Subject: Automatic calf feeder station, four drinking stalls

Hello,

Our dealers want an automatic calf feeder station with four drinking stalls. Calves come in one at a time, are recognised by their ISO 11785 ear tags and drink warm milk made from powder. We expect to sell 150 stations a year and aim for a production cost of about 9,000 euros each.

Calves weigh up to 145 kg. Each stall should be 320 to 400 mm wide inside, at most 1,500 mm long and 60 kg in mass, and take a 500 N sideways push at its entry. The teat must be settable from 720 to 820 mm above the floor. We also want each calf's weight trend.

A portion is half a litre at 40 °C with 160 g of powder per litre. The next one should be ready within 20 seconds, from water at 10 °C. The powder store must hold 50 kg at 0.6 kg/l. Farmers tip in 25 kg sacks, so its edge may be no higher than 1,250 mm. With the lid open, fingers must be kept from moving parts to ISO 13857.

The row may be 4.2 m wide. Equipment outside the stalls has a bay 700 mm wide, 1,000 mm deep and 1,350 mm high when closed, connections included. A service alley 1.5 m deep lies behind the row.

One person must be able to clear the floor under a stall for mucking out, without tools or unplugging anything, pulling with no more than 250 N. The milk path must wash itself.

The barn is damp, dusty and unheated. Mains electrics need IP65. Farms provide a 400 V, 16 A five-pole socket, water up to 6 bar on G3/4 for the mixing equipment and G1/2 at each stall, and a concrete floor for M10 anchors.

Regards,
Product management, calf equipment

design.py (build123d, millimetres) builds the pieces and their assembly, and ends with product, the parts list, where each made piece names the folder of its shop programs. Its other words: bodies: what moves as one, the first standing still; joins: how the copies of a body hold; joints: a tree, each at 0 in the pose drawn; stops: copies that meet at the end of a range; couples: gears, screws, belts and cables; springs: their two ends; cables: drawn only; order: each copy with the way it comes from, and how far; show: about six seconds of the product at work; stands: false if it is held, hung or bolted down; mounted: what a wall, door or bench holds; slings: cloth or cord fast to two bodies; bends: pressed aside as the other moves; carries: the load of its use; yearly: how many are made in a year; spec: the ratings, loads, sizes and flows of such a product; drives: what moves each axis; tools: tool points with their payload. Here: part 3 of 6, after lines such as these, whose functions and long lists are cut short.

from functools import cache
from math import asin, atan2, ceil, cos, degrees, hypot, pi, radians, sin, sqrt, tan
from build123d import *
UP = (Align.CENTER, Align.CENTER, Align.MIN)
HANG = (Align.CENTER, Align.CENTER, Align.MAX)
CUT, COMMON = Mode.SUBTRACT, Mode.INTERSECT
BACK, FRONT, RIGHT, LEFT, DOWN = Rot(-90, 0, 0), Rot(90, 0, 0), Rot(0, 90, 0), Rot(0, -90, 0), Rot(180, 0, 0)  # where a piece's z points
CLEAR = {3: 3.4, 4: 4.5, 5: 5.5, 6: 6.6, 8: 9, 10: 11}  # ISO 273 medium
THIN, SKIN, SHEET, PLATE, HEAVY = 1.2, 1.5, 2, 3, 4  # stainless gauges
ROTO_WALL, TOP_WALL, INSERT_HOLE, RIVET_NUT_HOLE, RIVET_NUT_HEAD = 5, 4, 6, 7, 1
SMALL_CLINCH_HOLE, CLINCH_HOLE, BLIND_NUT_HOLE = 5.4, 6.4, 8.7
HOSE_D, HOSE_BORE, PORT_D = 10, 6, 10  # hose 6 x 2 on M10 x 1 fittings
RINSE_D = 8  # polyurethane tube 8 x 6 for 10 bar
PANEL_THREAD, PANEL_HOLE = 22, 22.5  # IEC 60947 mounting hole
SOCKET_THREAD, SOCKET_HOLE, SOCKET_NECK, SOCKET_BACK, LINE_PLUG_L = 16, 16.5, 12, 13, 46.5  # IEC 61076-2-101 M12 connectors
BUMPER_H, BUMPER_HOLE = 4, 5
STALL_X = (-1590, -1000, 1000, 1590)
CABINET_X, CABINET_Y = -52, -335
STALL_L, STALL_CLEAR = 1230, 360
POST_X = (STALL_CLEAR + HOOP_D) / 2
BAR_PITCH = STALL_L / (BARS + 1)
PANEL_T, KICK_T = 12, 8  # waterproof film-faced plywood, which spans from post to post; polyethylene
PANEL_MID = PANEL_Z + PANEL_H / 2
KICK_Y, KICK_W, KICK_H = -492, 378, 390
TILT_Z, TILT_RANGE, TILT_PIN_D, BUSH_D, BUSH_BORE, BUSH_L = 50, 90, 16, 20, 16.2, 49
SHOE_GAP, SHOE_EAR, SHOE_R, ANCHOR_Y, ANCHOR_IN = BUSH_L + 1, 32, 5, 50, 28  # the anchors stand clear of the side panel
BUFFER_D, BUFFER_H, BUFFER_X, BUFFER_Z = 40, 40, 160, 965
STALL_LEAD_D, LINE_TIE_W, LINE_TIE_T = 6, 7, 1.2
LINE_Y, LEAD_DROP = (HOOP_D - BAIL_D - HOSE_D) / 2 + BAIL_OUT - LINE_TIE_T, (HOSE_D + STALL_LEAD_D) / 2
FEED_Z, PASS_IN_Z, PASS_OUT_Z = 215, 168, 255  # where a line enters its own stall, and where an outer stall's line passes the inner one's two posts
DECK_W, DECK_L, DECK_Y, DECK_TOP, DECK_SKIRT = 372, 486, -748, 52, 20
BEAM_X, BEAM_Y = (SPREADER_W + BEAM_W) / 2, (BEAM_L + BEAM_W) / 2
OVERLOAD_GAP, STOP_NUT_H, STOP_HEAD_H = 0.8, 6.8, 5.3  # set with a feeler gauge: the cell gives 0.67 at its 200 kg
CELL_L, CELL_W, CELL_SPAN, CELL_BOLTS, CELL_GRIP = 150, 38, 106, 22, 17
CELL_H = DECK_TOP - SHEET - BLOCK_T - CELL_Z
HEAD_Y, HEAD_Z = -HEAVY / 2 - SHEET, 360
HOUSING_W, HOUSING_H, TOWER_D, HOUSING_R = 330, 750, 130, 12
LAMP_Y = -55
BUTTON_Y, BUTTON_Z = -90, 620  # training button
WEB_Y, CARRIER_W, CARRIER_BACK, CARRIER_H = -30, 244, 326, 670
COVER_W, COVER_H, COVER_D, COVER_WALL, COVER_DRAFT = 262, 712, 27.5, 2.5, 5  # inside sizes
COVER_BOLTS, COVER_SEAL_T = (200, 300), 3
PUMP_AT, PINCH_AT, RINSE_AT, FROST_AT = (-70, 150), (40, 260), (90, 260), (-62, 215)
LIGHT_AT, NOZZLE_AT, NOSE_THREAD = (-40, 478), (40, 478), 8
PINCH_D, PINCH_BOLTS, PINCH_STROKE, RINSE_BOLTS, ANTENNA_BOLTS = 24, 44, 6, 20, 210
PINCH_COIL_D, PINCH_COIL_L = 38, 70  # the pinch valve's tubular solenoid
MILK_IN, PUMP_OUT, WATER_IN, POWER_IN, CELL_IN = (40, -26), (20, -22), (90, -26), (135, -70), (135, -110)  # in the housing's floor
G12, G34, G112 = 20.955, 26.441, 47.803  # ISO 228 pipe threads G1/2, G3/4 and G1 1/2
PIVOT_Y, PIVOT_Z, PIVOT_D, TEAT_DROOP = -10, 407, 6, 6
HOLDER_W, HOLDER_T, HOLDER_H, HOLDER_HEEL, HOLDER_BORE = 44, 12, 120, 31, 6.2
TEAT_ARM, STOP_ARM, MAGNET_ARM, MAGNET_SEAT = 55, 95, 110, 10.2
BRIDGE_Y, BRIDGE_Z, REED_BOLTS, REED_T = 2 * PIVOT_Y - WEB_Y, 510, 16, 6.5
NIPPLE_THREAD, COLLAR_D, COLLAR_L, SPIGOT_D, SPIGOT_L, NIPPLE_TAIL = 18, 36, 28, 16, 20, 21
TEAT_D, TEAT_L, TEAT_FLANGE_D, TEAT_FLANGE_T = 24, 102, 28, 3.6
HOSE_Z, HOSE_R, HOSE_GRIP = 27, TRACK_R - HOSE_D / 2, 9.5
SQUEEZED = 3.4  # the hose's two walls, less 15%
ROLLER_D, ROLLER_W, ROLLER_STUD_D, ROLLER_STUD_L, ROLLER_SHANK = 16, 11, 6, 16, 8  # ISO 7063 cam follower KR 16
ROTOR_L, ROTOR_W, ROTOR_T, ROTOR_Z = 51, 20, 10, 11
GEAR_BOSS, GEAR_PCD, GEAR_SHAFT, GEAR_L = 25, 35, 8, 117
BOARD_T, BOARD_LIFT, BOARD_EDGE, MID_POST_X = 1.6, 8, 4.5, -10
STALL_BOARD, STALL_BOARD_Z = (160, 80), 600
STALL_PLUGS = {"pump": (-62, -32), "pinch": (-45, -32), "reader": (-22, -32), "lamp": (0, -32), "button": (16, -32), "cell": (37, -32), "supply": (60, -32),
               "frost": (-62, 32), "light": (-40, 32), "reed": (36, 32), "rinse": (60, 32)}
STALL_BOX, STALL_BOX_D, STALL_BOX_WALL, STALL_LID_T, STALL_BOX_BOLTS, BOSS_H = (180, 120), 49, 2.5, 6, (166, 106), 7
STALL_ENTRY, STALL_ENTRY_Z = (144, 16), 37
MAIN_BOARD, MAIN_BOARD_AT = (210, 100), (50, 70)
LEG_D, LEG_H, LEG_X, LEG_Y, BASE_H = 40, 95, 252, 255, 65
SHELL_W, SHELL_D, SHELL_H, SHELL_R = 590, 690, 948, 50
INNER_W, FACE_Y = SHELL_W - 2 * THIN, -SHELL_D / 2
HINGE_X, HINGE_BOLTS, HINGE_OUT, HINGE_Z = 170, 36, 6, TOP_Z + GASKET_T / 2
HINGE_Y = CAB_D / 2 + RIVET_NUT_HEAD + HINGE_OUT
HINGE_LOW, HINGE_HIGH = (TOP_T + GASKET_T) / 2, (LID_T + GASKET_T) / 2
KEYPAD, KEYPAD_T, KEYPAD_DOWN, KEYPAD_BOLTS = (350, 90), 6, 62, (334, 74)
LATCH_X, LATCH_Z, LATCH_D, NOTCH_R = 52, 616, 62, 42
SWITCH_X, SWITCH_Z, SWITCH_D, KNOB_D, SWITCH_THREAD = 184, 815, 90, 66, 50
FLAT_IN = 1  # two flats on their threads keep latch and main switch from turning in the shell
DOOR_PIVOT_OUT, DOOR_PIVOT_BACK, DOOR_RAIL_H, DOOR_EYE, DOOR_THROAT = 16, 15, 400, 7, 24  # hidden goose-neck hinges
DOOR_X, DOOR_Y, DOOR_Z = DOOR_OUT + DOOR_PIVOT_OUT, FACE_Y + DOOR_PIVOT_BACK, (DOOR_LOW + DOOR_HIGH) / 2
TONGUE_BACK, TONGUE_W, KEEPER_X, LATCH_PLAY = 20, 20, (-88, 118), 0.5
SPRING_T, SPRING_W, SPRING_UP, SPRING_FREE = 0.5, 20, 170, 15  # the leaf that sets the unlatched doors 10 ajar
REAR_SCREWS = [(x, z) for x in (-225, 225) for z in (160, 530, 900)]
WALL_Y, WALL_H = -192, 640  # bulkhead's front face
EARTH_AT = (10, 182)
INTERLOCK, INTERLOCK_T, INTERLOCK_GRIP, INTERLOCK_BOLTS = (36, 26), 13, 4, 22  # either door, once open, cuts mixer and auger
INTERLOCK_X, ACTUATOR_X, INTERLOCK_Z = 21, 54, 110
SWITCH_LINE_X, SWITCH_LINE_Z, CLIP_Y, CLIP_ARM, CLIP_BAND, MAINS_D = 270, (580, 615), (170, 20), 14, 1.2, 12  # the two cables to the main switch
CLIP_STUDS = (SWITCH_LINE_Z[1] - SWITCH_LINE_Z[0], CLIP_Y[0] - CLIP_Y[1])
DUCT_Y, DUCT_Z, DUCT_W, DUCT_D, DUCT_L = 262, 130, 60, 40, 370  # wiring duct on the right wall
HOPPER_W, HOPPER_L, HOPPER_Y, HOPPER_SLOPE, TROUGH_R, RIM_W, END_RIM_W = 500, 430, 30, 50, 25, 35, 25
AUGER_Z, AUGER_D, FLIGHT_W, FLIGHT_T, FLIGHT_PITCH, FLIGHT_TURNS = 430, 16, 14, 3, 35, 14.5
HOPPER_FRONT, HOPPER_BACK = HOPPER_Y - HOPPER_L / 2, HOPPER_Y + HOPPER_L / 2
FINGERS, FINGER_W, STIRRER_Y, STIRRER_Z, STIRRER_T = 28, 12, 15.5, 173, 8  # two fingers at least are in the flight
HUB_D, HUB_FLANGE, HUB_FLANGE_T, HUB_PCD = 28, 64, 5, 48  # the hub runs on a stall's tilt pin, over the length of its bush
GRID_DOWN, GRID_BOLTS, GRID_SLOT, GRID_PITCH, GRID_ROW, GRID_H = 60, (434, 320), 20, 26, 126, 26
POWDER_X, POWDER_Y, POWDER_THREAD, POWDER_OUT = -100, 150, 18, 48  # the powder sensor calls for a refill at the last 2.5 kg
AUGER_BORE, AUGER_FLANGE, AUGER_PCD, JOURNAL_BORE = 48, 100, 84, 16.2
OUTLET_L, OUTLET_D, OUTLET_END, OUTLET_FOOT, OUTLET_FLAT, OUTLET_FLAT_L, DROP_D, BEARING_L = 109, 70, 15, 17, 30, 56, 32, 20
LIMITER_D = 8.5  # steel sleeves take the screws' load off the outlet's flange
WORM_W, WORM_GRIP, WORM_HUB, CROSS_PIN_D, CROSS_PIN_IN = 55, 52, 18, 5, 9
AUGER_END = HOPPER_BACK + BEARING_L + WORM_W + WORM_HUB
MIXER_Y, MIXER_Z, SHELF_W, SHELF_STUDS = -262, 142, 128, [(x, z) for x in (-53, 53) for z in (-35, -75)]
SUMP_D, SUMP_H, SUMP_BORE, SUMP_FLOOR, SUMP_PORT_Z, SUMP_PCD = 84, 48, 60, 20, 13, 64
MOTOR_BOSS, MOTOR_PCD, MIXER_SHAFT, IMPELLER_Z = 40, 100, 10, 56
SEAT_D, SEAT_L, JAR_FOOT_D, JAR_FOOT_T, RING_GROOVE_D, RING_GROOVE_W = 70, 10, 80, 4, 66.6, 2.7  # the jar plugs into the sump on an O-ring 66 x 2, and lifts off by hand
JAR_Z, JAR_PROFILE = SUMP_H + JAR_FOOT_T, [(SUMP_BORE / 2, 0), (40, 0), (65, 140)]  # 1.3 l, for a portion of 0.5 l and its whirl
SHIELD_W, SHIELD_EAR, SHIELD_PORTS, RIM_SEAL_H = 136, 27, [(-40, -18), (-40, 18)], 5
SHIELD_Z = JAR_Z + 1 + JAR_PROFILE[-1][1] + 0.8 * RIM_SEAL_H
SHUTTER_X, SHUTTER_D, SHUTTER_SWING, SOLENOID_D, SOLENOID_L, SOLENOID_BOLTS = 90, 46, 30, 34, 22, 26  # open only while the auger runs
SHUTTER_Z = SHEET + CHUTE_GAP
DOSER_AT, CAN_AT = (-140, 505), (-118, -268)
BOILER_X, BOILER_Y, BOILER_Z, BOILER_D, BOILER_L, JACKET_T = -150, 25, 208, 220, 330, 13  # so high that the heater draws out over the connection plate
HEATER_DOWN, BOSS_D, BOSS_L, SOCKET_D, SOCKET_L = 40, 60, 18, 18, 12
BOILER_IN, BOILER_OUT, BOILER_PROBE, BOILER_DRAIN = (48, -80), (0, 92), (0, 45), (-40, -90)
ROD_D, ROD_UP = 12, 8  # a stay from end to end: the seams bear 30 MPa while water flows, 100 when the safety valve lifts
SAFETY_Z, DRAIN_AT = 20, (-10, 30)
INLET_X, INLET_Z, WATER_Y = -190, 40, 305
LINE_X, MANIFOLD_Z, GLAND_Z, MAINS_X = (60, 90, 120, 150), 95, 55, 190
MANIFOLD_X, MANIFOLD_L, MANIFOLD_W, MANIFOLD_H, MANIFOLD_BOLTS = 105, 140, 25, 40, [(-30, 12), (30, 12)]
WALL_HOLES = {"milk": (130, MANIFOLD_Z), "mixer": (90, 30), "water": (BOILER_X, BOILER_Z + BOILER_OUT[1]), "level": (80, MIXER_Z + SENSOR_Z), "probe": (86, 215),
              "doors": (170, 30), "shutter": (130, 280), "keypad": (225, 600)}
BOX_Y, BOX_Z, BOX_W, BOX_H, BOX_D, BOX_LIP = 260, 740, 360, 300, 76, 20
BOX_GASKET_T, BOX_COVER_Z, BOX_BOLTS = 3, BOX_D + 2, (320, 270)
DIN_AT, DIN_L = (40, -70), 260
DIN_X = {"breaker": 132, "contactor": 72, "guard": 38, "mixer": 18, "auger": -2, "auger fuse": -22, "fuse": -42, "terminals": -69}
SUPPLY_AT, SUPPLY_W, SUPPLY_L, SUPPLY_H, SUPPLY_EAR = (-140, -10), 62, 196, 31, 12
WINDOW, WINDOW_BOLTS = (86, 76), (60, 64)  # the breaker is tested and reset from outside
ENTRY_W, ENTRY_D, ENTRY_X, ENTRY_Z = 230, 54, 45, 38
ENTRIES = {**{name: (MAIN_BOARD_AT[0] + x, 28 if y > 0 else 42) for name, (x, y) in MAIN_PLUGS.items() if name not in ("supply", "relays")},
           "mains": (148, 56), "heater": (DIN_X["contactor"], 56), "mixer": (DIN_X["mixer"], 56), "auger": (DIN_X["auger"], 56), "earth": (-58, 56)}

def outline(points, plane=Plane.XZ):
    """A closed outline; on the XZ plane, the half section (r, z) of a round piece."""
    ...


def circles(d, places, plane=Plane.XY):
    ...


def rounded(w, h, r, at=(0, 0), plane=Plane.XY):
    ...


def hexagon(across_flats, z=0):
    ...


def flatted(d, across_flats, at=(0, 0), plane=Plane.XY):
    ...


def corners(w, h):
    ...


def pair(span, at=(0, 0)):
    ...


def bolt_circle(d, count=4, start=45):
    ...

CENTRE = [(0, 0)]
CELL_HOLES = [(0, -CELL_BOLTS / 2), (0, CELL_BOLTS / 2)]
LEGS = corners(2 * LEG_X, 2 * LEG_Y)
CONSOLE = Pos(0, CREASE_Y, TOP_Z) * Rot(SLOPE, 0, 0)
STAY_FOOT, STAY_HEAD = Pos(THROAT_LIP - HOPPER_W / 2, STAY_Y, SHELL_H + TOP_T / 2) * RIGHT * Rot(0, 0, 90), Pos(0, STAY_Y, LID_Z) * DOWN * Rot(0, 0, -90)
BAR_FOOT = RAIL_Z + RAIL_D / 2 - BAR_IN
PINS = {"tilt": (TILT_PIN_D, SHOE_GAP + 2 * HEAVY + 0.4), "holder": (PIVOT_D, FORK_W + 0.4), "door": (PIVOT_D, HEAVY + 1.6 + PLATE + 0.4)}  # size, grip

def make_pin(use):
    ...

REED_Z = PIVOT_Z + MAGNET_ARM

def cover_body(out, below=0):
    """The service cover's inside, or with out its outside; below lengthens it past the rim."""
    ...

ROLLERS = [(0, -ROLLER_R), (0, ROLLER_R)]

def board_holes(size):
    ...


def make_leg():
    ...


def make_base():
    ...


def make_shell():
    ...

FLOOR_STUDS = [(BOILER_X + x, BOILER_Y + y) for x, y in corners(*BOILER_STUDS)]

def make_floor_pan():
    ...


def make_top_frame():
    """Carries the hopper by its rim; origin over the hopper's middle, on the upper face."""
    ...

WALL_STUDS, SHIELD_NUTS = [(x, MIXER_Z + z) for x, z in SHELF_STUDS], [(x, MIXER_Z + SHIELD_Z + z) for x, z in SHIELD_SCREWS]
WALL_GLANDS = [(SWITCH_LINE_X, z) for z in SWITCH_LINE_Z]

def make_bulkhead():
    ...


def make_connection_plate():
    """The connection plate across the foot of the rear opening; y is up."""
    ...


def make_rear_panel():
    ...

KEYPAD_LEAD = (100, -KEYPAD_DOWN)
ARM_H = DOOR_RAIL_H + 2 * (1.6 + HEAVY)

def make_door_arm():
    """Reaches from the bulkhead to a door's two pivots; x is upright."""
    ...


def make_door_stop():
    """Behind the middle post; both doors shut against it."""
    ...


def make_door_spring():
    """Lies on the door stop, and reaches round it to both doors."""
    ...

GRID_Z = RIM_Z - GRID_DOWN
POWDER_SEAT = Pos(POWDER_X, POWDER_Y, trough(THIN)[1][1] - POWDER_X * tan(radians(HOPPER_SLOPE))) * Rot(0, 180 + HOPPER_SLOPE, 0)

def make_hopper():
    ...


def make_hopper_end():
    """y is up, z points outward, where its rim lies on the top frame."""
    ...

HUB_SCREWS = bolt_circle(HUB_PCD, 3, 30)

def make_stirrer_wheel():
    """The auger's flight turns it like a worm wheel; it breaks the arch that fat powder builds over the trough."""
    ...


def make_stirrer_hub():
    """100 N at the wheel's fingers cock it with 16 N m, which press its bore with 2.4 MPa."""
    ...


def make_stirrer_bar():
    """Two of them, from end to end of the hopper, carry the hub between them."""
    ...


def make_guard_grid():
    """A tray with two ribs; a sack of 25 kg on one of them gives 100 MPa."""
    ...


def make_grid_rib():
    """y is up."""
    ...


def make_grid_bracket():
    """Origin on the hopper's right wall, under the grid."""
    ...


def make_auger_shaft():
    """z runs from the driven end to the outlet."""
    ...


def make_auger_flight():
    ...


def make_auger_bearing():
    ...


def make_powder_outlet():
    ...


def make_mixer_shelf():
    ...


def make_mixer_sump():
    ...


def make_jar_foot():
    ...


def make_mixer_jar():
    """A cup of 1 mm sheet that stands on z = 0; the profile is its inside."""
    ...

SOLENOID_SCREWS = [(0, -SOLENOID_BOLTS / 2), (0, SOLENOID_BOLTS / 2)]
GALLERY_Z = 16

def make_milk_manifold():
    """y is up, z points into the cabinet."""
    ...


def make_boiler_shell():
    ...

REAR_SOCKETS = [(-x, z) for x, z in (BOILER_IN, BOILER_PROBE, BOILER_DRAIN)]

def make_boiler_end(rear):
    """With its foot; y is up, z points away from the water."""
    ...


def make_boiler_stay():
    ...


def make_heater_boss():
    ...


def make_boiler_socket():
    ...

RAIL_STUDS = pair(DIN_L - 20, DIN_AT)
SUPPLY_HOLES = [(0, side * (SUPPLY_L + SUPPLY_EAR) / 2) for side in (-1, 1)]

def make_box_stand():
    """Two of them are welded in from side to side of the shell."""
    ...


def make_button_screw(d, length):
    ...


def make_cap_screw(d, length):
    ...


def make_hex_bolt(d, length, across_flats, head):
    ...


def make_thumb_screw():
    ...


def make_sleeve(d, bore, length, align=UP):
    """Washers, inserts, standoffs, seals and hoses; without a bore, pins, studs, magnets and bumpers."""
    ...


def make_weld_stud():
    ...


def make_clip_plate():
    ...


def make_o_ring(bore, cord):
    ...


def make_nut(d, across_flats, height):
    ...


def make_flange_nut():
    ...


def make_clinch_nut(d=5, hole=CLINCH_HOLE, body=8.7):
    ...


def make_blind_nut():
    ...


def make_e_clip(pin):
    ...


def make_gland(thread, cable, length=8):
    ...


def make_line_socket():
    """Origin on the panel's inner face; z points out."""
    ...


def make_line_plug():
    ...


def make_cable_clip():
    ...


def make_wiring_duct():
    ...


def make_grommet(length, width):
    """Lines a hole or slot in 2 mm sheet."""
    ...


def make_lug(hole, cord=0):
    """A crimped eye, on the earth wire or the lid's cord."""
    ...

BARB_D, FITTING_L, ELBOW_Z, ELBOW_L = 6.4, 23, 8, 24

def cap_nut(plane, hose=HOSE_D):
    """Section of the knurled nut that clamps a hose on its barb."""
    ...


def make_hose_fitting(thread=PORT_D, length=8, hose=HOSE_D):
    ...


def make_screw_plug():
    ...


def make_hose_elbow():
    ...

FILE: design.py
def make_gear_shaft():
    with BuildPart() as shaft:
        extrude(circles(GEAR_SHAFT - 0.02, CENTRE, Plane.XY.offset(-8)), 30)
        chamfer(shaft.edges().sort_by(Axis.Z)[-1], 0.4)
        with Locations((GEAR_SHAFT - 1, 0, 6)):
            Box(GEAR_SHAFT, GEAR_SHAFT, 16, align=UP, mode=CUT)  # the flat
    return shaft.part


def make_roller_stud():
    with BuildPart() as stud:
        Cylinder(ROLLER_STUD_D / 2, ROLLER_STUD_L, align=HANG)
        revolve(outline([(0, 0), (5.5, 0), (5.5, 1.5), (4, 1.5), (4, ROLLER_W - 0.5), (5.5, ROLLER_W - 0.5), (5.5, ROLLER_W + 1), (0, ROLLER_W + 1)]))
        extrude(hexagon(4, ROLLER_W + 1), -3, mode=CUT)
    return stud.part


def make_roller():
    with BuildPart() as roller:
        revolve(outline([(5.6, 0.5), (ROLLER_D / 2, 0.5), (ROLLER_D / 2, ROLLER_W + 0.5), (5.6, ROLLER_W + 0.5), (5.6, ROLLER_W - 0.6), (4.03, ROLLER_W - 0.6), (4.03, 1.6), (5.6, 1.6)]))
    return roller.part


ANVIL_Z, BLADE, PLUNGER_L = HOSE_Z + HOSE_D / 2, (16, 3, 6), 40  # the blade is wider than the flattened hose's 13.4


def make_pinch_valve():
    """Origin on the carrier's service face; the coil lies behind the sheet."""
    with BuildPart() as valve:
        extrude(circles(PINCH_D, CENTRE, Plane.XY.offset(-SHEET)), ANVIL_Z + 10)
        extrude(rounded(PINCH_BOLTS + 12, PINCH_COIL_D + 2, 8, plane=Plane.XY.offset(-SHEET)), -6)
        extrude(circles(PINCH_COIL_D, CENTRE, Plane.XY.offset(-SHEET)), -PINCH_COIL_L)
        with Locations((PINCH_D / 2 - 7, 0, HOSE_Z)):
            Box(PINCH_D, PINCH_D, HOSE_D, mode=CUT)
        extrude(circles(8.1, CENTRE, Plane.XY.offset(HOSE_Z)), ANVIL_Z - SQUEEZED - PLUNGER_L - PINCH_STROKE - HOSE_Z, mode=CUT)
        with Locations((0, 0, ANVIL_Z)):
            Box(BLADE[0] + 0.2, BLADE[1] + 0.2, SQUEEZED + BLADE[2] + PINCH_STROKE, align=HANG, mode=CUT)  # guides the blade
        extrude(circles(4, pair(PINCH_BOLTS)), -SHEET - 6, mode=CUT)
    return valve.part


def make_pinch_plunger():
    with BuildPart() as plunger:
        Box(*BLADE, align=HANG)
        fillet(plunger.edges().filter_by(Axis.X).group_by(Axis.Z)[-1], 1.2)
        extrude(circles(8, CENTRE, Plane.XY.offset(-BLADE[2])), BLADE[2] - PLUNGER_L)
    return plunger.part


def make_shutter_solenoid():
    with BuildPart() as solenoid:
        Cylinder(SOLENOID_D / 2, SOLENOID_L, align=HANG)
        Hole(3.03, SOLENOID_L - 4)
        extrude(circles(3, SOLENOID_SCREWS), -6, mode=CUT)
    return solenoid.part


def make_shutter_shaft():
    with BuildPart() as shaft:
        extrude(circles(6, CENTRE, Plane.XY.offset(SHUTTER_Z)), 4 - SOLENOID_L - SHUTTER_Z)
        extrude(flatted(4, 3, plane=Plane.XY.offset(SHUTTER_Z)), 8)
    return shaft.part


def make_auger_motor():
    """Worm gearbox with its motor along x."""
    with BuildPart() as motor:
        extrude(rounded(84, 100, 10, (0, -8)), WORM_W)
        extrude(circles(48, [(-32, WORM_W / 2)], Plane.YZ.offset(42)), 12)
        extrude(circles(76, [(-32, WORM_W / 2)], Plane.YZ.offset(54)), 148)
        fillet(motor.edges().sort_by(Axis.X)[-1], 8)
        with Locations((126, 10, WORM_W / 2)):
            Box(56, 30, 50)  # terminal box
        extrude(circles(25.1, CENTRE), WORM_W, mode=CUT)
        with Locations(*[(x, y, WORM_W) for x, y in bolt_circle(AUGER_PCD)]):
            CounterBoreHole(CLEAR[6] / 2, 5.5, WORM_W - WORM_GRIP)
    return motor.part


def make_auger_hub():
    with BuildPart() as hub:
        Cylinder(12.5, WORM_W + WORM_HUB, align=UP)
        Hole(AUGER_D / 2 + 0.02)
        extrude(circles(CROSS_PIN_D, [(0, WORM_W + WORM_HUB - CROSS_PIN_IN)], Plane.YZ), 13, both=True, mode=CUT)
    return hub.part


def make_mixer_motor():
    with BuildPart() as motor:
        revolve(outline([(0, -30), (MIXER_SHAFT / 2 + 0.05, -30), (MIXER_SHAFT / 2 + 0.05, HEAVY + 2.5), (MOTOR_BOSS / 2, HEAVY + 2.5), (MOTOR_BOSS / 2, 0), (58, 0), (58, -8), (40, -8),
                         (40, -95), (42, -95), (42, -118), (35, -125), (0, -125)]))
        with Locations((48, 0, -70)):
            Box(26, 44, 44)  # terminal box
        extrude(circles(CLEAR[6], bolt_circle(MOTOR_PCD)), -8, mode=CUT)
    return motor.part


def make_mixer_shaft():
    shoulder = HEAVY + IMPELLER_Z
    with BuildPart() as shaft:
        revolve(outline([(0, -30), (MIXER_SHAFT / 2, -30), (MIXER_SHAFT / 2, shoulder - 1.5), (MIXER_SHAFT / 2 - 0.5, shoulder), (3, shoulder), (3, shoulder + 9), (0, shoulder + 9)]))
        with Locations((5.5, 0, shoulder)):
            Box(6, 8, 9, align=UP, mode=CUT)  # the flat
    return shaft.part


# Units of a stall
def make_load_cell():
    """Fixed at +y, loaded at -y."""
    with BuildPart() as cell:
        with BuildSketch(Plane.YZ):
            with Locations((0, CELL_H / 2)):
                Rectangle(CELL_L, CELL_H - 4)
                SlotOverall(52, CELL_H - 11, mode=CUT)
            with Locations((CELL_SPAN / 2, 1), (-CELL_SPAN / 2, CELL_H - 1)):
                Rectangle(CELL_L - CELL_SPAN, 2)
        extrude(amount=CELL_W / 2, both=True)
        with Locations(*[(0, y + CELL_SPAN / 2, CELL_H) for _, y in CELL_HOLES]):
            CounterBoreHole(CLEAR[8] / 2, 7.5, CELL_H - CELL_GRIP)
        with Locations(*[(0, y - CELL_SPAN / 2, CELL_H) for _, y in CELL_HOLES]):
            Hole(4, 18)
    return cell.part


def make_teat():
    r, bore = TEAT_D / 2, SPIGOT_D / 2 - 0.3
    with BuildPart() as teat:
        with BuildSketch(Plane.XZ) as half:
            Polygon((bore, 0), (TEAT_FLANGE_D / 2, 0), (TEAT_FLANGE_D / 2, TEAT_FLANGE_T), (r, TEAT_FLANGE_T), (r, 15), (r - 1, 27),
                    (r, TEAT_L), (2, TEAT_L), (2, TEAT_L - 5), (bore, TEAT_L - 14), align=None)
            fillet(half.vertices().sort_by_distance((r, TEAT_L, 0))[0], r - 3)
        revolve()
    return teat.part


def make_nose_unit(tail_d, bore):
    """Teat light or rinse nozzle: screwed through the carrier from the service side."""
    with BuildPart() as unit:
        Cylinder(NOSE_THREAD / 2, 10, align=HANG)
        extrude(hexagon(12), 5)
        Cylinder(tail_d / 2, 16, align=UP)
        if bore:
            extrude(cap_nut(Plane.XY.offset(4), RINSE_D), 10)
            Hole(bore / 2)
    return unit.part


def make_stem_bumper():
    with BuildPart() as bumper:
        Cylinder(5, BUMPER_H, align=HANG)
        Cylinder(BUMPER_HOLE / 2 + 0.3, 4.5, align=UP)
        chamfer(bumper.edges().sort_by(Axis.Z)[-1], 0.8)
    return bumper.part


def make_magnet():
    with BuildPart() as magnet:
        Cylinder(5, 3, align=HANG)
        CounterSinkHole(CLEAR[3] / 2, 3.4, counter_sink_angle=90)
    return magnet.part


def make_reed_switch():
    with BuildPart() as reed:
        extrude(rounded(REED_BOLTS + 8, 14, 2), REED_T)
        extrude(circles(CLEAR[3], pair(REED_BOLTS)), REED_T, mode=CUT)
    return reed.part


def make_frost_probe():
    with BuildPart() as probe:
        extrude(rounded(9, 20, 4, (0, -5)), 2)
        with Locations((0, -17, 0)):
            Box(6, 18, 6, align=UP)
        Hole(CLEAR[4] / 2)
    return probe.part


def make_antenna():
    with BuildPart() as antenna:
        with BuildSketch(Plane.XY.offset(12)):
            Circle(96)
            SlotCenterToCenter(ANTENNA_BOLTS, 16)
            with Locations((0, 100)):
                RectangleRounded(70, 40, 5)  # the reader
            Circle(80, mode=CUT)
        extrude(amount=14)
        extrude(circles(14, pair(ANTENNA_BOLTS)), 12)
        extrude(circles(4, pair(ANTENNA_BOLTS)), 9, mode=CUT)
    return antenna.part


def make_rinse_valve():
    with BuildPart() as valve:
        extrude(rounded(30, 30, 3), 22)
        extrude(rounded(28, 26, 6, plane=Plane.XY.offset(22)), 28)
        extrude(circles(BARB_D, [(0, 14)], Plane.XZ), 32, both=True)
        for end in (-1, 1):
            extrude(cap_nut(Plane((0, 15 * end, 14), z_dir=(0, end, 0)), RINSE_D), 13)
        extrude(circles(4, [(0, 14)], Plane.XZ), 32, both=True, mode=CUT)
        extrude(circles(4, pair(RINSE_BOLTS)), 8, mode=CUT)
    return valve.part


def make_stall_box():
    """z points away from the carrier, y down."""
    (w, h), posts = STALL_BOX, corners(*STALL_BOX_BOLTS)
    with BuildPart() as box:
        extrude(rounded(w, h, 6), STALL_BOX_D)
        extrude(rounded(*STALL_ENTRY, 4, (0, STALL_ENTRY_Z), Plane.XZ), h / 2 + 3, both=True)  # the two split grommets
        extrude(rounded(w - 2 * STALL_BOX_WALL, h - 2 * STALL_BOX_WALL, 4, plane=Plane.XY.offset(STALL_BOX_WALL)), STALL_BOX_D, mode=CUT)
        for post in posts:
            extrude(rounded(11, 11, 3, post), STALL_BOX_D)
        extrude(circles(7, board_holes(STALL_BOARD)), BOSS_H)
        extrude(circles(3, board_holes(STALL_BOARD), Plane.XY.offset(BOSS_H)), -5, mode=CUT)
        extrude(circles(4, posts), 8, mode=CUT)
        extrude(circles(4, posts, Plane.XY.offset(STALL_BOX_D)), -8, mode=CUT)
        for name, (x, y) in STALL_PLUGS.items():
            extrude(circles(6.2 if name == "supply" else 4.2, [(x, STALL_ENTRY_Z)], Plane.XZ), h if y < 0 else -h, mode=CUT)
    return box.part


def make_stall_box_lid():
    with BuildPart() as lid:
        extrude(rounded(*STALL_BOX, 6), STALL_LID_T)
        extrude(rounded(*(side - 11 for side in STALL_BOX_BOLTS), 4), STALL_LID_T - STALL_BOX_WALL, mode=CUT)
        extrude(circles(CLEAR[4], corners(*STALL_BOX_BOLTS)), STALL_LID_T, mode=CUT)
    return lid.part


def make_cover_seal():
    """Grips the service cover's upper rim, and closes the slit to the housing down to the carrier's flanges; y is down."""
    with BuildPart() as seal:
        add(cover_body(COVER_WALL + 1.2, COVER_SEAL_T))
        add(cover_body(-1.2, COVER_SEAL_T + 1), mode=CUT)
        add(cover_body(COVER_WALL - 0.1) - cover_body(0.1, 1), mode=CUT)
        with Locations((0, -CARRIER_H / 2 - 25, -COVER_SEAL_T)):
            Box(2 * COVER_W, 50, COVER_SEAL_T + 8, align=UP, mode=COMMON)
    return seal.part


def make_panel_unit(d, height, depth):
    """The body of a lamp or button for a 22 mm hole."""
    with BuildPart() as unit:
        Cylinder(d / 2, height, align=UP)
        fillet(unit.edges().sort_by(Axis.Z)[-1], 1.5)
        Cylinder(PANEL_THREAD / 2, depth, align=HANG)
    return unit.part


LAMP_D, LAMP_H, LENS_D, LENS_H, UNIT_DEPTH = 42, 12, 36, 22, 24


def make_lamp_lens():
    with BuildPart() as lens:
        Cylinder(LENS_D / 2, LENS_H, align=UP)
        fillet(lens.edges().sort_by(Axis.Z)[-1], 7)
    return lens.part


# Units of the cabinet
def make_hinge_leaf(moving):
    """Half of a hinge along x."""
    way, hole = (1, HINGE_HIGH) if moving else (-1, HINGE_LOW)
    knuckles = [(0, 29.6)] if moving else [(-22.5, 15), (22.5, 15)]
    with BuildPart() as leaf:
        extrude(rounded(60, hole + 2, 3, (0, way * (hole / 2 + 6.5)), Plane.XZ.offset(HINGE_OUT)), -3)
        for x, width in knuckles:
            extrude(circles(10, CENTRE, Plane.YZ.offset(x)), width / 2, both=True)
            with Locations((x, 1.5 - HINGE_OUT, way * 4.5)):
                Box(width, 3, 9)
        extrude(circles(6, CENTRE, Plane.YZ), 30, both=True, mode=CUT if moving else Mode.ADD)
        extrude(circles(CLEAR[5], pair(HINGE_BOLTS, (0, way * hole)), Plane.XZ), HINGE_OUT, mode=CUT)
    return leaf.part


def make_keypad():
    with BuildPart() as keypad:
        extrude(rounded(*KEYPAD, 6), KEYPAD_T)
        extrude(circles(11, [(KEYPAD_LEAD[0], 0)]), -14)  # the lead's sleeve
        with BuildSketch(Plane.XY.offset(KEYPAD_T)):
            with Locations((75, 0)):
                with GridLocations(24, 20, 6, 3):
                    Rectangle(18, 14)
        extrude(amount=0.6)
        extrude(rounded(130, 44, 3, (-75, 0), Plane.XY.offset(KEYPAD_T)), -0.6, mode=CUT)
    return keypad.part


def make_rosette(d, thread, depth):
    """The fixed part of the latch or the main switch."""
    with BuildPart() as rosette:
        revolve(outline([(6.05, -depth), (thread / 2, -depth), (thread / 2, 0), (d / 2, 0), (d / 2, 3), (d / 2 - 3, 6), (6.05, 6)]))
        with Locations(*pair(thread)):
            Box(2 * FLAT_IN, thread, depth, align=HANG, mode=CUT)
    return rosette.part

def make_latch_knob():
    with BuildPart() as knob:
        extrude(circles(LATCH_D - 26, CENTRE, Plane.XY.offset(6.1)), 12)
        fillet(knob.edges().sort_by(Axis.Z)[-1], 4)
        extrude(circles(12, CENTRE, Plane.XY.offset(6.1)), -6.1 - TONGUE_BACK)
        Box(8, 8, TONGUE_BACK + PLATE - 0.2, align=HANG)
        extrude(circles(6, CENTRE, Plane.XY.offset(-TONGUE_BACK - PLATE)), 14, mode=CUT)
    return knob.part


SWITCH_DEPTH = 60


def make_switch_knob():
    with BuildPart() as knob:
        extrude(circles(KNOB_D, CENTRE, Plane.XY.offset(6.1)), 7)
        fillet(knob.edges().sort_by(Axis.Z)[-1], 3)
        extrude(rounded(14, KNOB_D - 8, 6, plane=Plane.XY.offset(13)), 14, taper=6)
        extrude(circles(12, CENTRE, Plane.XY.offset(6.1)), -6.1 - SWITCH_DEPTH)
    return knob.part


def make_interlock():
    """A door's safety switch, or its coded magnet."""
    with BuildPart() as body:
        extrude(rounded(*INTERLOCK, 2), INTERLOCK_T)
        with Locations(*[(x, y, INTERLOCK_T) for x, y in pair(INTERLOCK_BOLTS)]):
            CounterBoreHole(CLEAR[4] / 2, 6, INTERLOCK_T - INTERLOCK_GRIP)
        extrude(circles(6, pair(INTERLOCK_BOLTS)), 1.2, mode=CUT)
    return body.part


def make_powder_sensor():
    with BuildPart() as sensor:
        extrude(circles(POWDER_THREAD, CENTRE, Plane.XY.offset(POWDER_OUT)), -60)
    return sensor.part


def make_heater():
    """Three hairpin elements on a G1 1/2 plug; thermostat and cut-out under the cap."""
    with BuildPart() as heater:
        Cylinder(G112 / 2, BOSS_L - 1, align=HANG)
        extrude(hexagon(60), 12)
        extrude(circles(76, CENTRE, Plane.XY.offset(12)), 46)
        extrude(circles(8.5, bolt_circle(30, 6, 0)), -290)
        with BuildSketch(Plane.XY.offset(-290)):
            with PolarLocations(15 * cos(radians(30)), 3, 30):
                SlotCenterToCenter(15, 9, rotation=90)
        extrude(amount=-9)
    return heater.part


def make_safety_valve():
    with BuildPart() as valve:
        revolve(outline([(0, -8), (PORT_D / 2, -8), (PORT_D / 2, 0), (8, 0), (8, 34), (11, 34), (11, 48), (0, 48)]))
        extrude(hexagon(17), 8)
        extrude(circles(BARB_D, [(0, SAFETY_Z)], Plane.XZ), 26)
        extrude(cap_nut(Plane((0, -3, SAFETY_Z), z_dir=(0, -1, 0))), 19)
        extrude(circles(4.5, [(0, SAFETY_Z)], Plane.XZ), 26, mode=CUT)
        extrude(circles(6, CENTRE, Plane.XY.offset(-8)), 20, mode=CUT)
    return valve.part


def make_rim_seal():
    r, rim = JAR_PROFILE[-1][0], JAR_PROFILE[-1][1] + 1
    with BuildPart() as seal:
        revolve(outline([(r - 2.5, rim - 6), (r + 2, rim - 6), (r + 2.5, rim + RIM_SEAL_H), (r - 2, rim + RIM_SEAL_H)]))
        add(make_mixer_jar(), mode=CUT)
    return seal.part


def make_probe(length):
    with BuildPart() as probe:
        extrude(hexagon(13), 6)
        Cylinder(4, FITTING_L, align=UP)
        Cylinder(PORT_D / 2, 8, align=HANG)
        Cylinder(2, length, align=HANG)
    return probe.part


SILL_Y = SHELL_D / 2 - THIN - SHEET
REDUCER_L, METER_L, VALVE_L = 25, 60, 55


def make_pressure_reducer():
    with BuildPart() as reducer:
        revolve(outline([(0, -20), (20, -20), (20, 20), (14, 28), (12, 58), (0, 58)]))
        extrude(circles(34, CENTRE, Plane.XZ), WATER_Y - SILL_Y)
        extrude(circles(G34, CENTRE, Plane.XZ), WATER_Y - SILL_Y - 24)
        extrude(circles(28, CENTRE, Plane.YZ), REDUCER_L)
        extrude(circles(15, CENTRE, Plane.XZ.offset(8)), WATER_Y - SILL_Y - 32, mode=CUT)
        extrude(circles(10, CENTRE, Plane.YZ), REDUCER_L, mode=CUT)
        extrude(circles(G12, CENTRE, Plane.YZ.offset(REDUCER_L)), -11, mode=CUT)
    return reducer.part


def make_water_meter():
    with BuildPart() as meter:
        extrude(circles(G12, CENTRE, Plane.YZ.offset(-10)), METER_L + 20)
        extrude(circles(28, CENTRE, Plane.YZ), METER_L)
        extrude(circles(38, [(METER_L / 2, 0)]), 18, both=True)
        extrude(circles(10, CENTRE, Plane.YZ.offset(-10)), METER_L + 20, mode=CUT)
    return meter.part


def make_water_valve():
    with BuildPart() as valve:
        extrude(rounded(30, 30, 5, plane=Plane.YZ), 40)
        extrude(rounded(16, 16, 3, (0, -6), Plane.YZ), VALVE_L + 8)
        extrude(rounded(32, 28, 6, (20, 0)), 55)  # coil
        extrude(circles(BARB_D, [(VALVE_L, 0)]), 18)
        extrude(cap_nut(Plane((VALVE_L, 0, 0))), 15)
        extrude(circles(4.5, [(VALVE_L, 0)], Plane.XY.offset(-5)), 23, mode=CUT)
        extrude(circles(7, [(0, -5)], Plane.YZ), VALVE_L + 4, mode=CUT)
        extrude(circles(G12, CENTRE, Plane.YZ), 11, mode=CUT)
    return valve.part


CAN_H = 222


def make_detergent_can():
    with BuildPart() as can:
        Box(96, 130, CAN_H - 22, align=UP)
        fillet(can.edges(), 10)
        Cylinder(19, CAN_H, align=UP)
    return can.part


def make_din_rail():
    """EN 60715 top-hat rail, 35 x 7.5."""
    half = [(13.5, 0), (13.5, 6.5), (17.5, 6.5), (17.5, 7.5), (12.5, 7.5), (12.5, 1)]
    with BuildPart() as rail:
        extrude(outline(half + [(-y, z) for y, z in half[::-1]], Plane.YZ), DIN_L / 2, both=True)
        extrude(circles(CLEAR[4], [(x - DIN_AT[0], 0) for x, _ in RAIL_STUDS]), 1, mode=CUT)
    return rail.part


def make_power_supply():
    """Its heat goes through its base into the box; mains comes in at one end, 24 V go out at the other."""
    with BuildPart() as supply:
        Box(SUPPLY_W, SUPPLY_L, SUPPLY_H, align=UP)
        Box(SUPPLY_W, SUPPLY_L + 2 * SUPPLY_EAR, SHEET, align=UP)
        extrude(circles(CLEAR[4], SUPPLY_HOLES), SHEET, mode=CUT)
    return supply.part


def make_breaker_window():
    with BuildPart() as window:
        extrude(rounded(*WINDOW, 4), PLATE)
        extrude(rounded(78, 52, 4), 18)
        extrude(rounded(73, 47, 2), 15.5, mode=CUT)
        extrude(circles(CLEAR[4], corners(*WINDOW_BOLTS)), PLATE, mode=CUT)
    return window.part


def make_din_unit(width, height=90, depth=60, nose=12):
    with BuildPart() as unit:
        with Locations((0, 0, 4)):
            Box(width, height, depth, align=UP)
            Box(width, 45, depth + nose, align=UP)
        with Locations((0, 0, 7.5)):
            Box(width, 35.1, 1.1, align=HANG, mode=CUT)
            Box(width, 33.8, 4, align=HANG, mode=CUT)
    return unit.part


LEAD_D = {"mains": MAINS_D, "heater": 10, "mixer": 7, "auger": 7, **{f"stall {k}": STALL_LEAD_D for k in (1, 2, 3, 4)}}


def make_entry_plate():
    """Split, so that it closes round leads that have their plugs on; it snaps into the box's floor. z points out of the box."""
    with BuildPart() as plate:
        extrude(rounded(ENTRY_W + 10, ENTRY_D + 10, 12), 3)
        extrude(rounded(ENTRY_W, ENTRY_D, 8), -THIN)
        extrude(rounded(ENTRY_W + 2, ENTRY_D + 2, 9, plane=Plane.XY.offset(-THIN)), -1.5)
        for name, (x, z) in ENTRIES.items():
            extrude(circles(LEAD_D.get(name, 4) + 0.4, [(x - ENTRY_X, ENTRY_Z - z)]), 4, both=True, mode=CUT)
    return plate.part


def make_mains_plug():
    """IEC 60309, 16 A, five poles."""
    with BuildPart() as plug:
        revolve(outline([(0, 0), (12, 0), (18, 22), (27, 40), (32, 90), (32, 100), (28, 100), (28, 137), (25, 137), (25, 102), (0, 102)]))
        extrude(circles(5, bolt_circle(30, 5), Plane.XY.offset(102)), 32)
    return plug.part


# Where the groups stand
def each(frames, *places):
    """Every place in every frame, frame by frame."""
    return [frame * place for frame in frames for place in places]


def flat(places, z=0, way=Rot()):
    return [Pos(x, y, z) * way for x, y in places]


def upright(places, y, way):
    return [Pos(x, y, z) * way for x, z in places]


def on_web(*places, lift=0):
    return upright(places, WEB_Y + lift, BACK)


def copies(piece, frames, *places):
    return [place * piece for place in (each(frames, *places) if places else frames)]


SIDES = (-1, 1)
STALLS = [Pos(x, 0, 0) for x in STALL_X]
SIDE_FRAMES = each(STALLS, *[Pos(side * POST_X, 0, 0) for side in SIDES])
PIVOTS = each(STALLS, *[Pos(side * POST_X, 0, TILT_Z) * way for side, way in zip(SIDES, (LEFT, RIGHT))])
PANELS = each(STALLS, *[Pos(side * (POST_X - PANEL_T / 2), -STALL_L / 2, PANEL_MID) * Rot(0, 0, 90 * side) * FRONT for side in SIDES])
KICKS = each(STALLS, Pos(0, KICK_Y, 0) * FRONT)
DECKS = each(STALLS, Pos(0, DECK_Y, DECK_TOP))
PADS = each(STALLS, Pos(0, DECK_Y + CELL_SPAN, PLATE))
OVERLOAD_STOPS = each(STALLS, *flat(pair(2 * BEAM_X, (0, DECK_Y)), PLATE))
LUGS = each(STALLS, *upright(pair(2 * BUFFER_X, (0, BUFFER_Z)), HEAVY / 2, FRONT))
PASSES = {1: 2, 4: 3}  # outer stall: the inner one that its line passes
OUTWARD = {n: 1 if x > 0 else -1 for n, x in enumerate(STALL_X, 1)}
TIED_AT = [(n, -1, FEED_Z) for n in OUTWARD] + [(n, post, z) for n in PASSES.values() for post, z in zip(SIDES, (PASS_IN_Z, PASS_OUT_Z))]  # stall, post (-1 toward the cabinet), height
LINE_TIES = {(n, z): STALLS[n - 1] * Pos(post * OUTWARD[n] * POST_X, LINE_Y, z) for n, post, z in TIED_AT}
HEADS = each(STALLS, Pos(0, HEAD_Y, HEAD_Z))
HOLDERS = each(HEADS, Pos(0, PIVOT_Y, PIVOT_Z) * Rot(90 + TEAT_DROOP, 0, 0))
NIPPLES = each(HOLDERS, Pos(0, TEAT_ARM, HOLDER_T / 2))
PINCHES = each(HEADS, *on_web(PINCH_AT))
TEES = each(HEADS, Pos(PINCH_AT[0], WEB_Y + HOSE_Z, PUMP_AT[1] + HOSE_R))
STALL_BOXES = each(HEADS, *on_web((0, STALL_BOARD_Z)))
HEAD_SOCKETS, CELL_SOCKETS = (each(HEADS, Pos(*place, ROTO_WALL) * DOWN) for place in (POWER_IN, CELL_IN))
LAMPS = each(HEADS, Pos(0, LAMP_Y, HOUSING_H))
BUTTONS = each(HEADS, Pos(HOUSING_W / 2, BUTTON_Y, BUTTON_Z) * RIGHT)
REEDS = each(HEADS, Pos(0, BRIDGE_Y + PLATE, REED_Z) * BACK)

CABINET = [Pos(CABINET_X, CABINET_Y, LEG_H + BASE_H)]
PUMPS = each(HEADS, *on_web(PUMP_AT)) + each(CABINET, *upright([DOSER_AT], WALL_Y, FRONT * Rot(0, 0, -90)))
ROLLER_SEATS = each(PUMPS, *flat(ROLLERS, ROTOR_Z + ROTOR_T))
HOPPER = each(CABINET, Pos(0, HOPPER_Y, AUGER_Z))
STIRRER = each(HOPPER, Pos(0, STIRRER_Y, STIRRER_Z) * RIGHT)
AUGER_DRIVE = each(HOPPER, Pos(0, HOPPER_L / 2, 0) * BACK)
AUGER_OUTLET = each(HOPPER, Pos(0, -HOPPER_L / 2, 0) * FRONT)
GRID = each(HOPPER, Pos(0, 0, GRID_Z))
POWDER_SENSOR = each(HOPPER, POWDER_SEAT)
MIXER = each(CABINET, Pos(0, MIXER_Y, MIXER_Z))
SHIELD = each(MIXER, Pos(0, 0, SHIELD_Z))
JAR_PORTS, SHUTTER = each(SHIELD, *flat(SHIELD_PORTS)), each(SHIELD, Pos(SHUTTER_X, 0, 0))
BOILER = each(CABINET, Pos(BOILER_X, BOILER_Y, BOILER_Z) * FRONT)
BOILER_FRONT, BOILER_REAR = each(BOILER, Pos(0, 0, BOILER_L / 2)), each(BOILER, Rot(0, 180, 0) * Pos(0, 0, BOILER_L / 2))
SOCKETS = each(BOILER_FRONT, *flat([BOILER_OUT], PLATE)) + each(BOILER_REAR, *flat(REAR_SOCKETS, PLATE))
SILL = each(CABINET, Pos(0, SILL_Y, 0) * FRONT)
LINE_SOCKETS = each(SILL, *flat([(x, GLAND_Z) for x in LINE_X], 0, DOWN))
WATER = each(CABINET, Pos(INLET_X, WATER_Y, INLET_Z))
BOX = each(CABINET, Pos(0, BOX_Y, BOX_Z) * BACK)
DIN_SEATS = {name: Pos(x, DIN_AT[1], THIN) for name, x in DIN_X.items()}
MAIN = each(BOX, Pos(*MAIN_BOARD_AT, BOARD_LIFT))
DESK = each(CABINET, CONSOLE)
HINGES = each(CABINET, *[Pos(side * HINGE_X, HINGE_Y, HINGE_Z) for side in SIDES])
TOP_LEAVES, LID_LEAVES = (each(HINGES, *upright(pair(HINGE_BOLTS, (0, z)), -HINGE_OUT, BACK)) for z in (-HINGE_LOW, HINGE_HIGH))
DOORS = each(CABINET, *[Pos(side * DOOR_X, FACE_Y, DOOR_Z) for side in SIDES])
DOOR_PINS = each(DOORS, Pos(0, DOOR_PIVOT_BACK, ARM_H / 2), Pos(0, DOOR_PIVOT_BACK, PLATE + 0.2 - DOOR_RAIL_H / 2))
DOOR_SPRING = each(CABINET, Pos(0, FACE_Y + THIN + SKIN, DOOR_Z + SPRING_UP) * BACK)
LATCH = each(CABINET, Pos(LATCH_X, FACE_Y, LATCH_Z) * FRONT)
SWITCH = each(CABINET, Pos(SWITCH_X, FACE_Y, SWITCH_Z) * FRONT)
INTERLOCKS, ACTUATORS = (each(CABINET, *upright(pair(2 * x, (0, INTERLOCK_Z)), FACE_Y + THIN + back, BACK * Rot(0, 0, 90))) for x, back in ((INTERLOCK_X, SKIN), (ACTUATOR_X, 0)))
CLIP_PLATE = each(CABINET, Pos(INNER_W / 2, sum(CLIP_Y) / 2, sum(SWITCH_LINE_Z) / 2 - CLIP_ARM) * LEFT)
CLIPS = each(CLIP_PLATE, *flat(corners(*CLIP_STUDS), SKIN))
STAY_EYES = each(each(CABINET, STAY_FOOT, STAY_HEAD), Pos(0, 0, RIVET_NUT_HEAD))
PLUG = Pos(420, 380, 32) * BACK

if __name__ == "__main__":
    bar_foot = lambda number: Pos(0, -number * BAR_PITCH, BAR_FOOT)
    stud, insert, flange_nut, clinch_nut = make_sleeve(6, 0, 12), make_sleeve(INSERT_HOLE, 5, ROTO_WALL, HANG), make_flange_nut(), make_clinch_nut()
    bumper, standoff, board_screw = make_sleeve(10, 0, BUMPER_H, HANG), make_sleeve(4.2, 3, BOARD_LIFT), make_button_screw(3, 6)
    m5_screw, fitting, elbow, gland, panel_nut = make_button_screw(5, 8), make_hose_fitting(), make_hose_elbow(), make_gland(20, 12.5), make_nut(PANEL_THREAD, 27, 5)
    socket, socket_nut, line_plug, hinge_screw = make_line_socket(), make_nut(SOCKET_THREAD, 19, 3), make_line_plug(), make_button_screw(5, 16)
    weld_stud, m4_nut, m8_nut, small_clinch_nut = make_weld_stud(), make_nut(4, 7, 3.2), make_nut(8, 13, STOP_NUT_H), make_clinch_nut(4, SMALL_CLINCH_HOLE, 7.9)
    assembly = Compound(children=[
        *copies(make_floor_pan(), CABINET),  # Floor pan
        *copies(make_shell(), CABINET),  # Shell
        *copies(make_top_frame(), CABINET, Pos(0, HOPPER_Y, SHELL_H - THIN)),  # Top frame
        *copies(make_bulkhead(), CABINET, Pos(0, WALL_Y, 0)),  # Bulkhead
        *copies(make_connection_plate(), SILL, Pos(0, 0, -SHEET)),  # Connection plate
        *copies(make_box_stand(), BOX, *[Pos(0, side * BOX_BOLTS[1] / 2, 0) for side in SIDES]),  # Box stand
        *copies(stud, BOX, *flat(corners(*BOX_BOLTS), -PLATE)),  # Stand stud
        *copies(make_door_arm(), CABINET, *[Pos(side * DOOR_X, WALL_Y, DOOR_Z) * FRONT * Rot(0, 0, -90 * side) for side in SIDES]),  # Door arm
        *copies(make_door_stop(), CABINET, Pos(0, FACE_Y + THIN, DOOR_Z) * BACK),  # Door stop
        *copies(stud, DOOR_SPRING, Pos(0, 0, -SKIN)),  # Spring stud
        *copies(make_door_spring(), DOOR_SPRING),  # Door spring
        *copies(flange_nut, DOOR_SPRING, Pos(0, 0, SPRING_T)),  # Spring nut
        *copies(stud, CABINET, *flat([*FLOOR_STUDS, EARTH_AT])),  # Floor stud
        *copies(stud, CABINET, *upright(WALL_STUDS, WALL_Y + SHEET, FRONT)),  # Shelf stud
        *copies(small_clinch_nut, CABINET, *upright(SHIELD_NUTS, WALL_Y + SHEET, BACK)),  # Shield nut
        *copies(clinch_nut, CABINET, *upright(REAR_SCREWS, SHELL_D / 2 - THIN, FRONT)),  # Rear nut
        *copies(make_grommet(20, 20), CABINET, *upright(WALL_HOLES.values(), WALL_Y, BACK)),  # Bulkhead grommet
        *copies(gland, CABINET, *upright(WALL_GLANDS, WALL_Y, FRONT)),  # Bulkhead gland
        *copies(make_nut(20, 26, 5), CABINET, *upright(WALL_GLANDS, WALL_Y + SHEET, BACK)),  # Bulkhead gland nut
        *copies(make_clip_plate(), CLIP_PLATE),  # Clip plate
        *copies(make_sleeve(4, 0, 12), CLIPS, Pos(0, 0, -SKIN)),  # Clip stud
        *copies(make_cable_clip(), CLIPS),  # Cable clip
        *copies(m4_nut, CLIPS, Pos(0, 0, 2.4)),  # Clip nut
        *copies(make_wiring_duct(), CABINET, Pos((INNER_W - DUCT_D) / 2, DUCT_Y, DUCT_Z)),  # Wiring duct
        *copies(make_base(), CABINET),  # Base
        *copies(make_leg(), CABINET, *flat(LEGS, -LEG_H - BASE_H)),  # Leg
        *copies(make_hex_bolt(10, 25, 16, 6.4), CABINET, *flat(LEGS, SHEET)),  # Leg bolt
        *copies(make_lug(6.4), CABINET, Pos(*EARTH_AT, SHEET)),  # Earth lug
        *copies(flange_nut, CABINET, Pos(*EARTH_AT, SHEET + 1)),  # Earth nut
        *copies(make_rear_panel(), CABINET, Pos(0, SHELL_D / 2 + THIN, 0) * FRONT),  # Rear panel
        *copies(m5_screw, CABINET, *upright(REAR_SCREWS, SHELL_D / 2 + THIN, BACK)),  # Rear screw

        *copies(make_pressure_reducer(), WATER),  # Pressure reducer
        *copies(make_water_meter(), WATER, Pos(REDUCER_L, 0, 0)),  # Water meter
        *copies(make_water_valve(), WATER, Pos(REDUCER_L + METER_L, 0, 0)),  # Water valve
        *copies(make_nut(G34, 32, 6), SILL, Pos(INLET_X, INLET_Z, -SHEET) * DOWN),  # Inlet nut
        *copies(make_milk_manifold(), SILL, Pos(MANIFOLD_X, MANIFOLD_Z, 0)),  # Milk manifold
        *copies(fitting, SILL, Pos(MANIFOLD_X - MANIFOLD_L / 2, MANIFOLD_Z, GALLERY_Z) * LEFT),  # Manifold inlet
        *copies(make_screw_plug(), SILL, Pos(MANIFOLD_X + MANIFOLD_L / 2, MANIFOLD_Z, GALLERY_Z) * RIGHT),  # Manifold plug
        *copies(fitting, SILL, *[Pos(x, MANIFOLD_Z, 0) * DOWN for x in LINE_X]),  # Manifold outlet
        *copies(make_button_screw(5, 12), SILL, *[Pos(MANIFOLD_X + x, MANIFOLD_Z + z, -SHEET) * DOWN for x, z in MANIFOLD_BOLTS]),  # Manifold screw
        *copies(socket, LINE_SOCKETS),  # Line socket
        *copies(socket_nut, LINE_SOCKETS, Pos(0, 0, SHEET)),  # Line socket nut
        *copies(line_plug, LINE_SOCKETS, Pos(0, 0, SOCKET_NECK)),  # Line plug
        *copies(make_grommet(20, 20), SILL, Pos(*DRAIN_AT, -SHEET)),  # Drain grommet
        *copies(gland, SILL, Pos(MAINS_X, GLAND_Z, -SHEET) * DOWN),  # Mains gland
        *copies(make_nut(20, 26, 5), SILL, Pos(MAINS_X, GLAND_Z, 0)),  # Mains gland nut
        PLUG * make_mains_plug(),  # Mains plug-1

        *copies(make_boiler_shell(), BOILER),  # Boiler shell
        *copies(make_boiler_end(False), BOILER_FRONT),  # Boiler front
        *copies(make_boiler_end(True), BOILER_REAR),  # Boiler rear
        *copies(make_boiler_stay(), BOILER, Pos(0, ROD_UP, 0)),  # Boiler stay
        *copies(make_boiler_socket(), SOCKETS),  # Boiler socket
        *copies(make_heater_boss(), BOILER_REAR, Pos(0, -HEATER_DOWN, PLATE)),  # Heater boss
        *copies(make_heater(), BOILER_REAR, Pos(0, -HEATER_DOWN, PLATE + BOSS_L)),  # Heater
        *copies(fitting, SOCKETS[:2], Pos(0, 0, SOCKET_L)),  # Boiler fitting
        *copies(make_probe(80), SOCKETS[2:3], Pos(0, 0, SOCKET_L)),  # Boiler probe
        *copies(make_safety_valve(), SOCKETS[3:], Pos(0, 0, SOCKET_L)),  # Safety valve
        *copies(make_sleeve(BOILER_D + 2 * JACKET_T, BOILER_D, BOILER_L - 10), BOILER, Pos(0, 0, 5 - BOILER_L / 2)),  # Boiler jacket
        *copies(flange_nut, CABINET, *flat(FLOOR_STUDS, SHEET + PLATE)),  # Boiler nut

        *copies(make_hopper(), HOPPER),  # Hopper
        *copies(make_hopper_end(), HOPPER, Pos(0, THIN - HOPPER_L / 2, 0) * FRONT, Rot(0, 0, 180) * Pos(0, THIN - HOPPER_L / 2, 0) * FRONT),  # Hopper end
        *copies(make_blind_nut(), AUGER_OUTLET + AUGER_DRIVE, *flat(bolt_circle(AUGER_PCD), -THIN, DOWN)),  # Hopper nut
        *copies(make_powder_sensor(), POWDER_SENSOR),  # Powder sensor
        *copies(make_nut(POWDER_THREAD, 24, 4), POWDER_SENSOR, Pos(), Pos(0, 0, -THIN) * DOWN),  # Powder sensor nut
        *copies(make_stirrer_bar(), HOPPER, *[Pos(x, 0, STIRRER_Z) * RIGHT for x in (-SHOE_GAP / 2 - HEAVY, SHOE_GAP / 2)]),  # Stirrer bar
        *copies(make_stirrer_wheel(), STIRRER, Pos(0, 0, -STIRRER_T / 2)),  # Stirrer wheel
        *copies(make_stirrer_hub(), STIRRER),  # Stirrer hub
        *copies(make_button_screw(5, 20), STIRRER, *flat(HUB_SCREWS, STIRRER_T / 2)),  # Stirrer screw
        *copies(make_nut(5, 8, 6.2), STIRRER, *flat(HUB_SCREWS, -STIRRER_T / 2 - HUB_FLANGE_T, DOWN)),  # Stirrer nut
        *copies(make_pin("tilt"), STIRRER, Pos(0, 0, SHOE_GAP / 2 + HEAVY)),  # Stirrer pin
        *copies(make_e_clip(TILT_PIN_D), STIRRER, Pos(0, 0, SHOE_GAP / 2 + HEAVY - PINS["tilt"][1]) * DOWN),  # Stirrer clip
        *copies(make_grid_bracket(), GRID, *[Pos(x, y, 0) * Rot(0, 0, 0 if x > 0 else 180) for x, y in corners(HOPPER_W - 2 * THIN, GRID_BOLTS[1])]),  # Grid bracket
        *copies(clinch_nut, GRID, *flat(corners(*GRID_BOLTS), -PLATE, DOWN)),  # Grid nut
        *copies(make_guard_grid(), GRID),  # Guard grid
        *copies(make_grid_rib(), GRID, *[Pos(0, side * GRID_ROW / 2, SHEET) * FRONT for side in SIDES]),  # Grid rib
        *copies(m5_screw, GRID, *flat(corners(*GRID_BOLTS), SHEET)),  # Grid screw
        *copies(make_powder_outlet(), AUGER_OUTLET),  # Powder outlet
        *copies(make_sleeve(LIMITER_D + 0.08, CLEAR[6], OUTLET_FOOT), AUGER_OUTLET, *flat(bolt_circle(AUGER_PCD))),  # Outlet sleeve
        *copies(make_cap_screw(6, 25), AUGER_OUTLET, *flat(bolt_circle(AUGER_PCD), OUTLET_FOOT)),  # Outlet screw
        *copies(make_auger_shaft(), CABINET, Pos(0, AUGER_END, AUGER_Z) * FRONT),  # Auger shaft
        *copies(make_auger_flight(), CABINET, Pos(0, HOPPER_BACK - 6, AUGER_Z) * FRONT),  # Auger flight
        *copies(make_auger_bearing(), AUGER_DRIVE),  # Auger bearing
        *copies(make_sleeve(30, AUGER_D, 7), AUGER_DRIVE),  # Auger seal
        *copies(make_auger_motor(), AUGER_DRIVE, Pos(0, 0, BEARING_L)),  # Auger motor
        *copies(make_auger_hub(), AUGER_DRIVE, Pos(0, 0, BEARING_L)),  # Auger motor hub
        *copies(make_cap_screw(6, 80), AUGER_DRIVE, *flat(bolt_circle(AUGER_PCD), BEARING_L + WORM_GRIP)),  # Auger motor screw
        *copies(make_sleeve(CROSS_PIN_D, 3, 24), CABINET, Pos(-12, AUGER_END - CROSS_PIN_IN, AUGER_Z) * RIGHT),  # Auger pin

        *copies(make_mixer_shelf(), MIXER),  # Mixer shelf
        *copies(flange_nut, CABINET, *upright(WALL_STUDS, WALL_Y - HEAVY, FRONT)),  # Shelf nut
        *copies(make_thumb_screw(), CABINET, *upright(SHIELD_NUTS, WALL_Y - SHEET, FRONT)),  # Shield screw
        *copies(make_mixer_sump(), MIXER),  # Mixer sump
        *copies(make_jar_foot(), MIXER, Pos(0, 0, SUMP_H)),  # Jar foot
        *copies(make_o_ring(66, 2), MIXER, Pos(0, 0, SUMP_H - SEAT_L / 2)),  # Jar ring
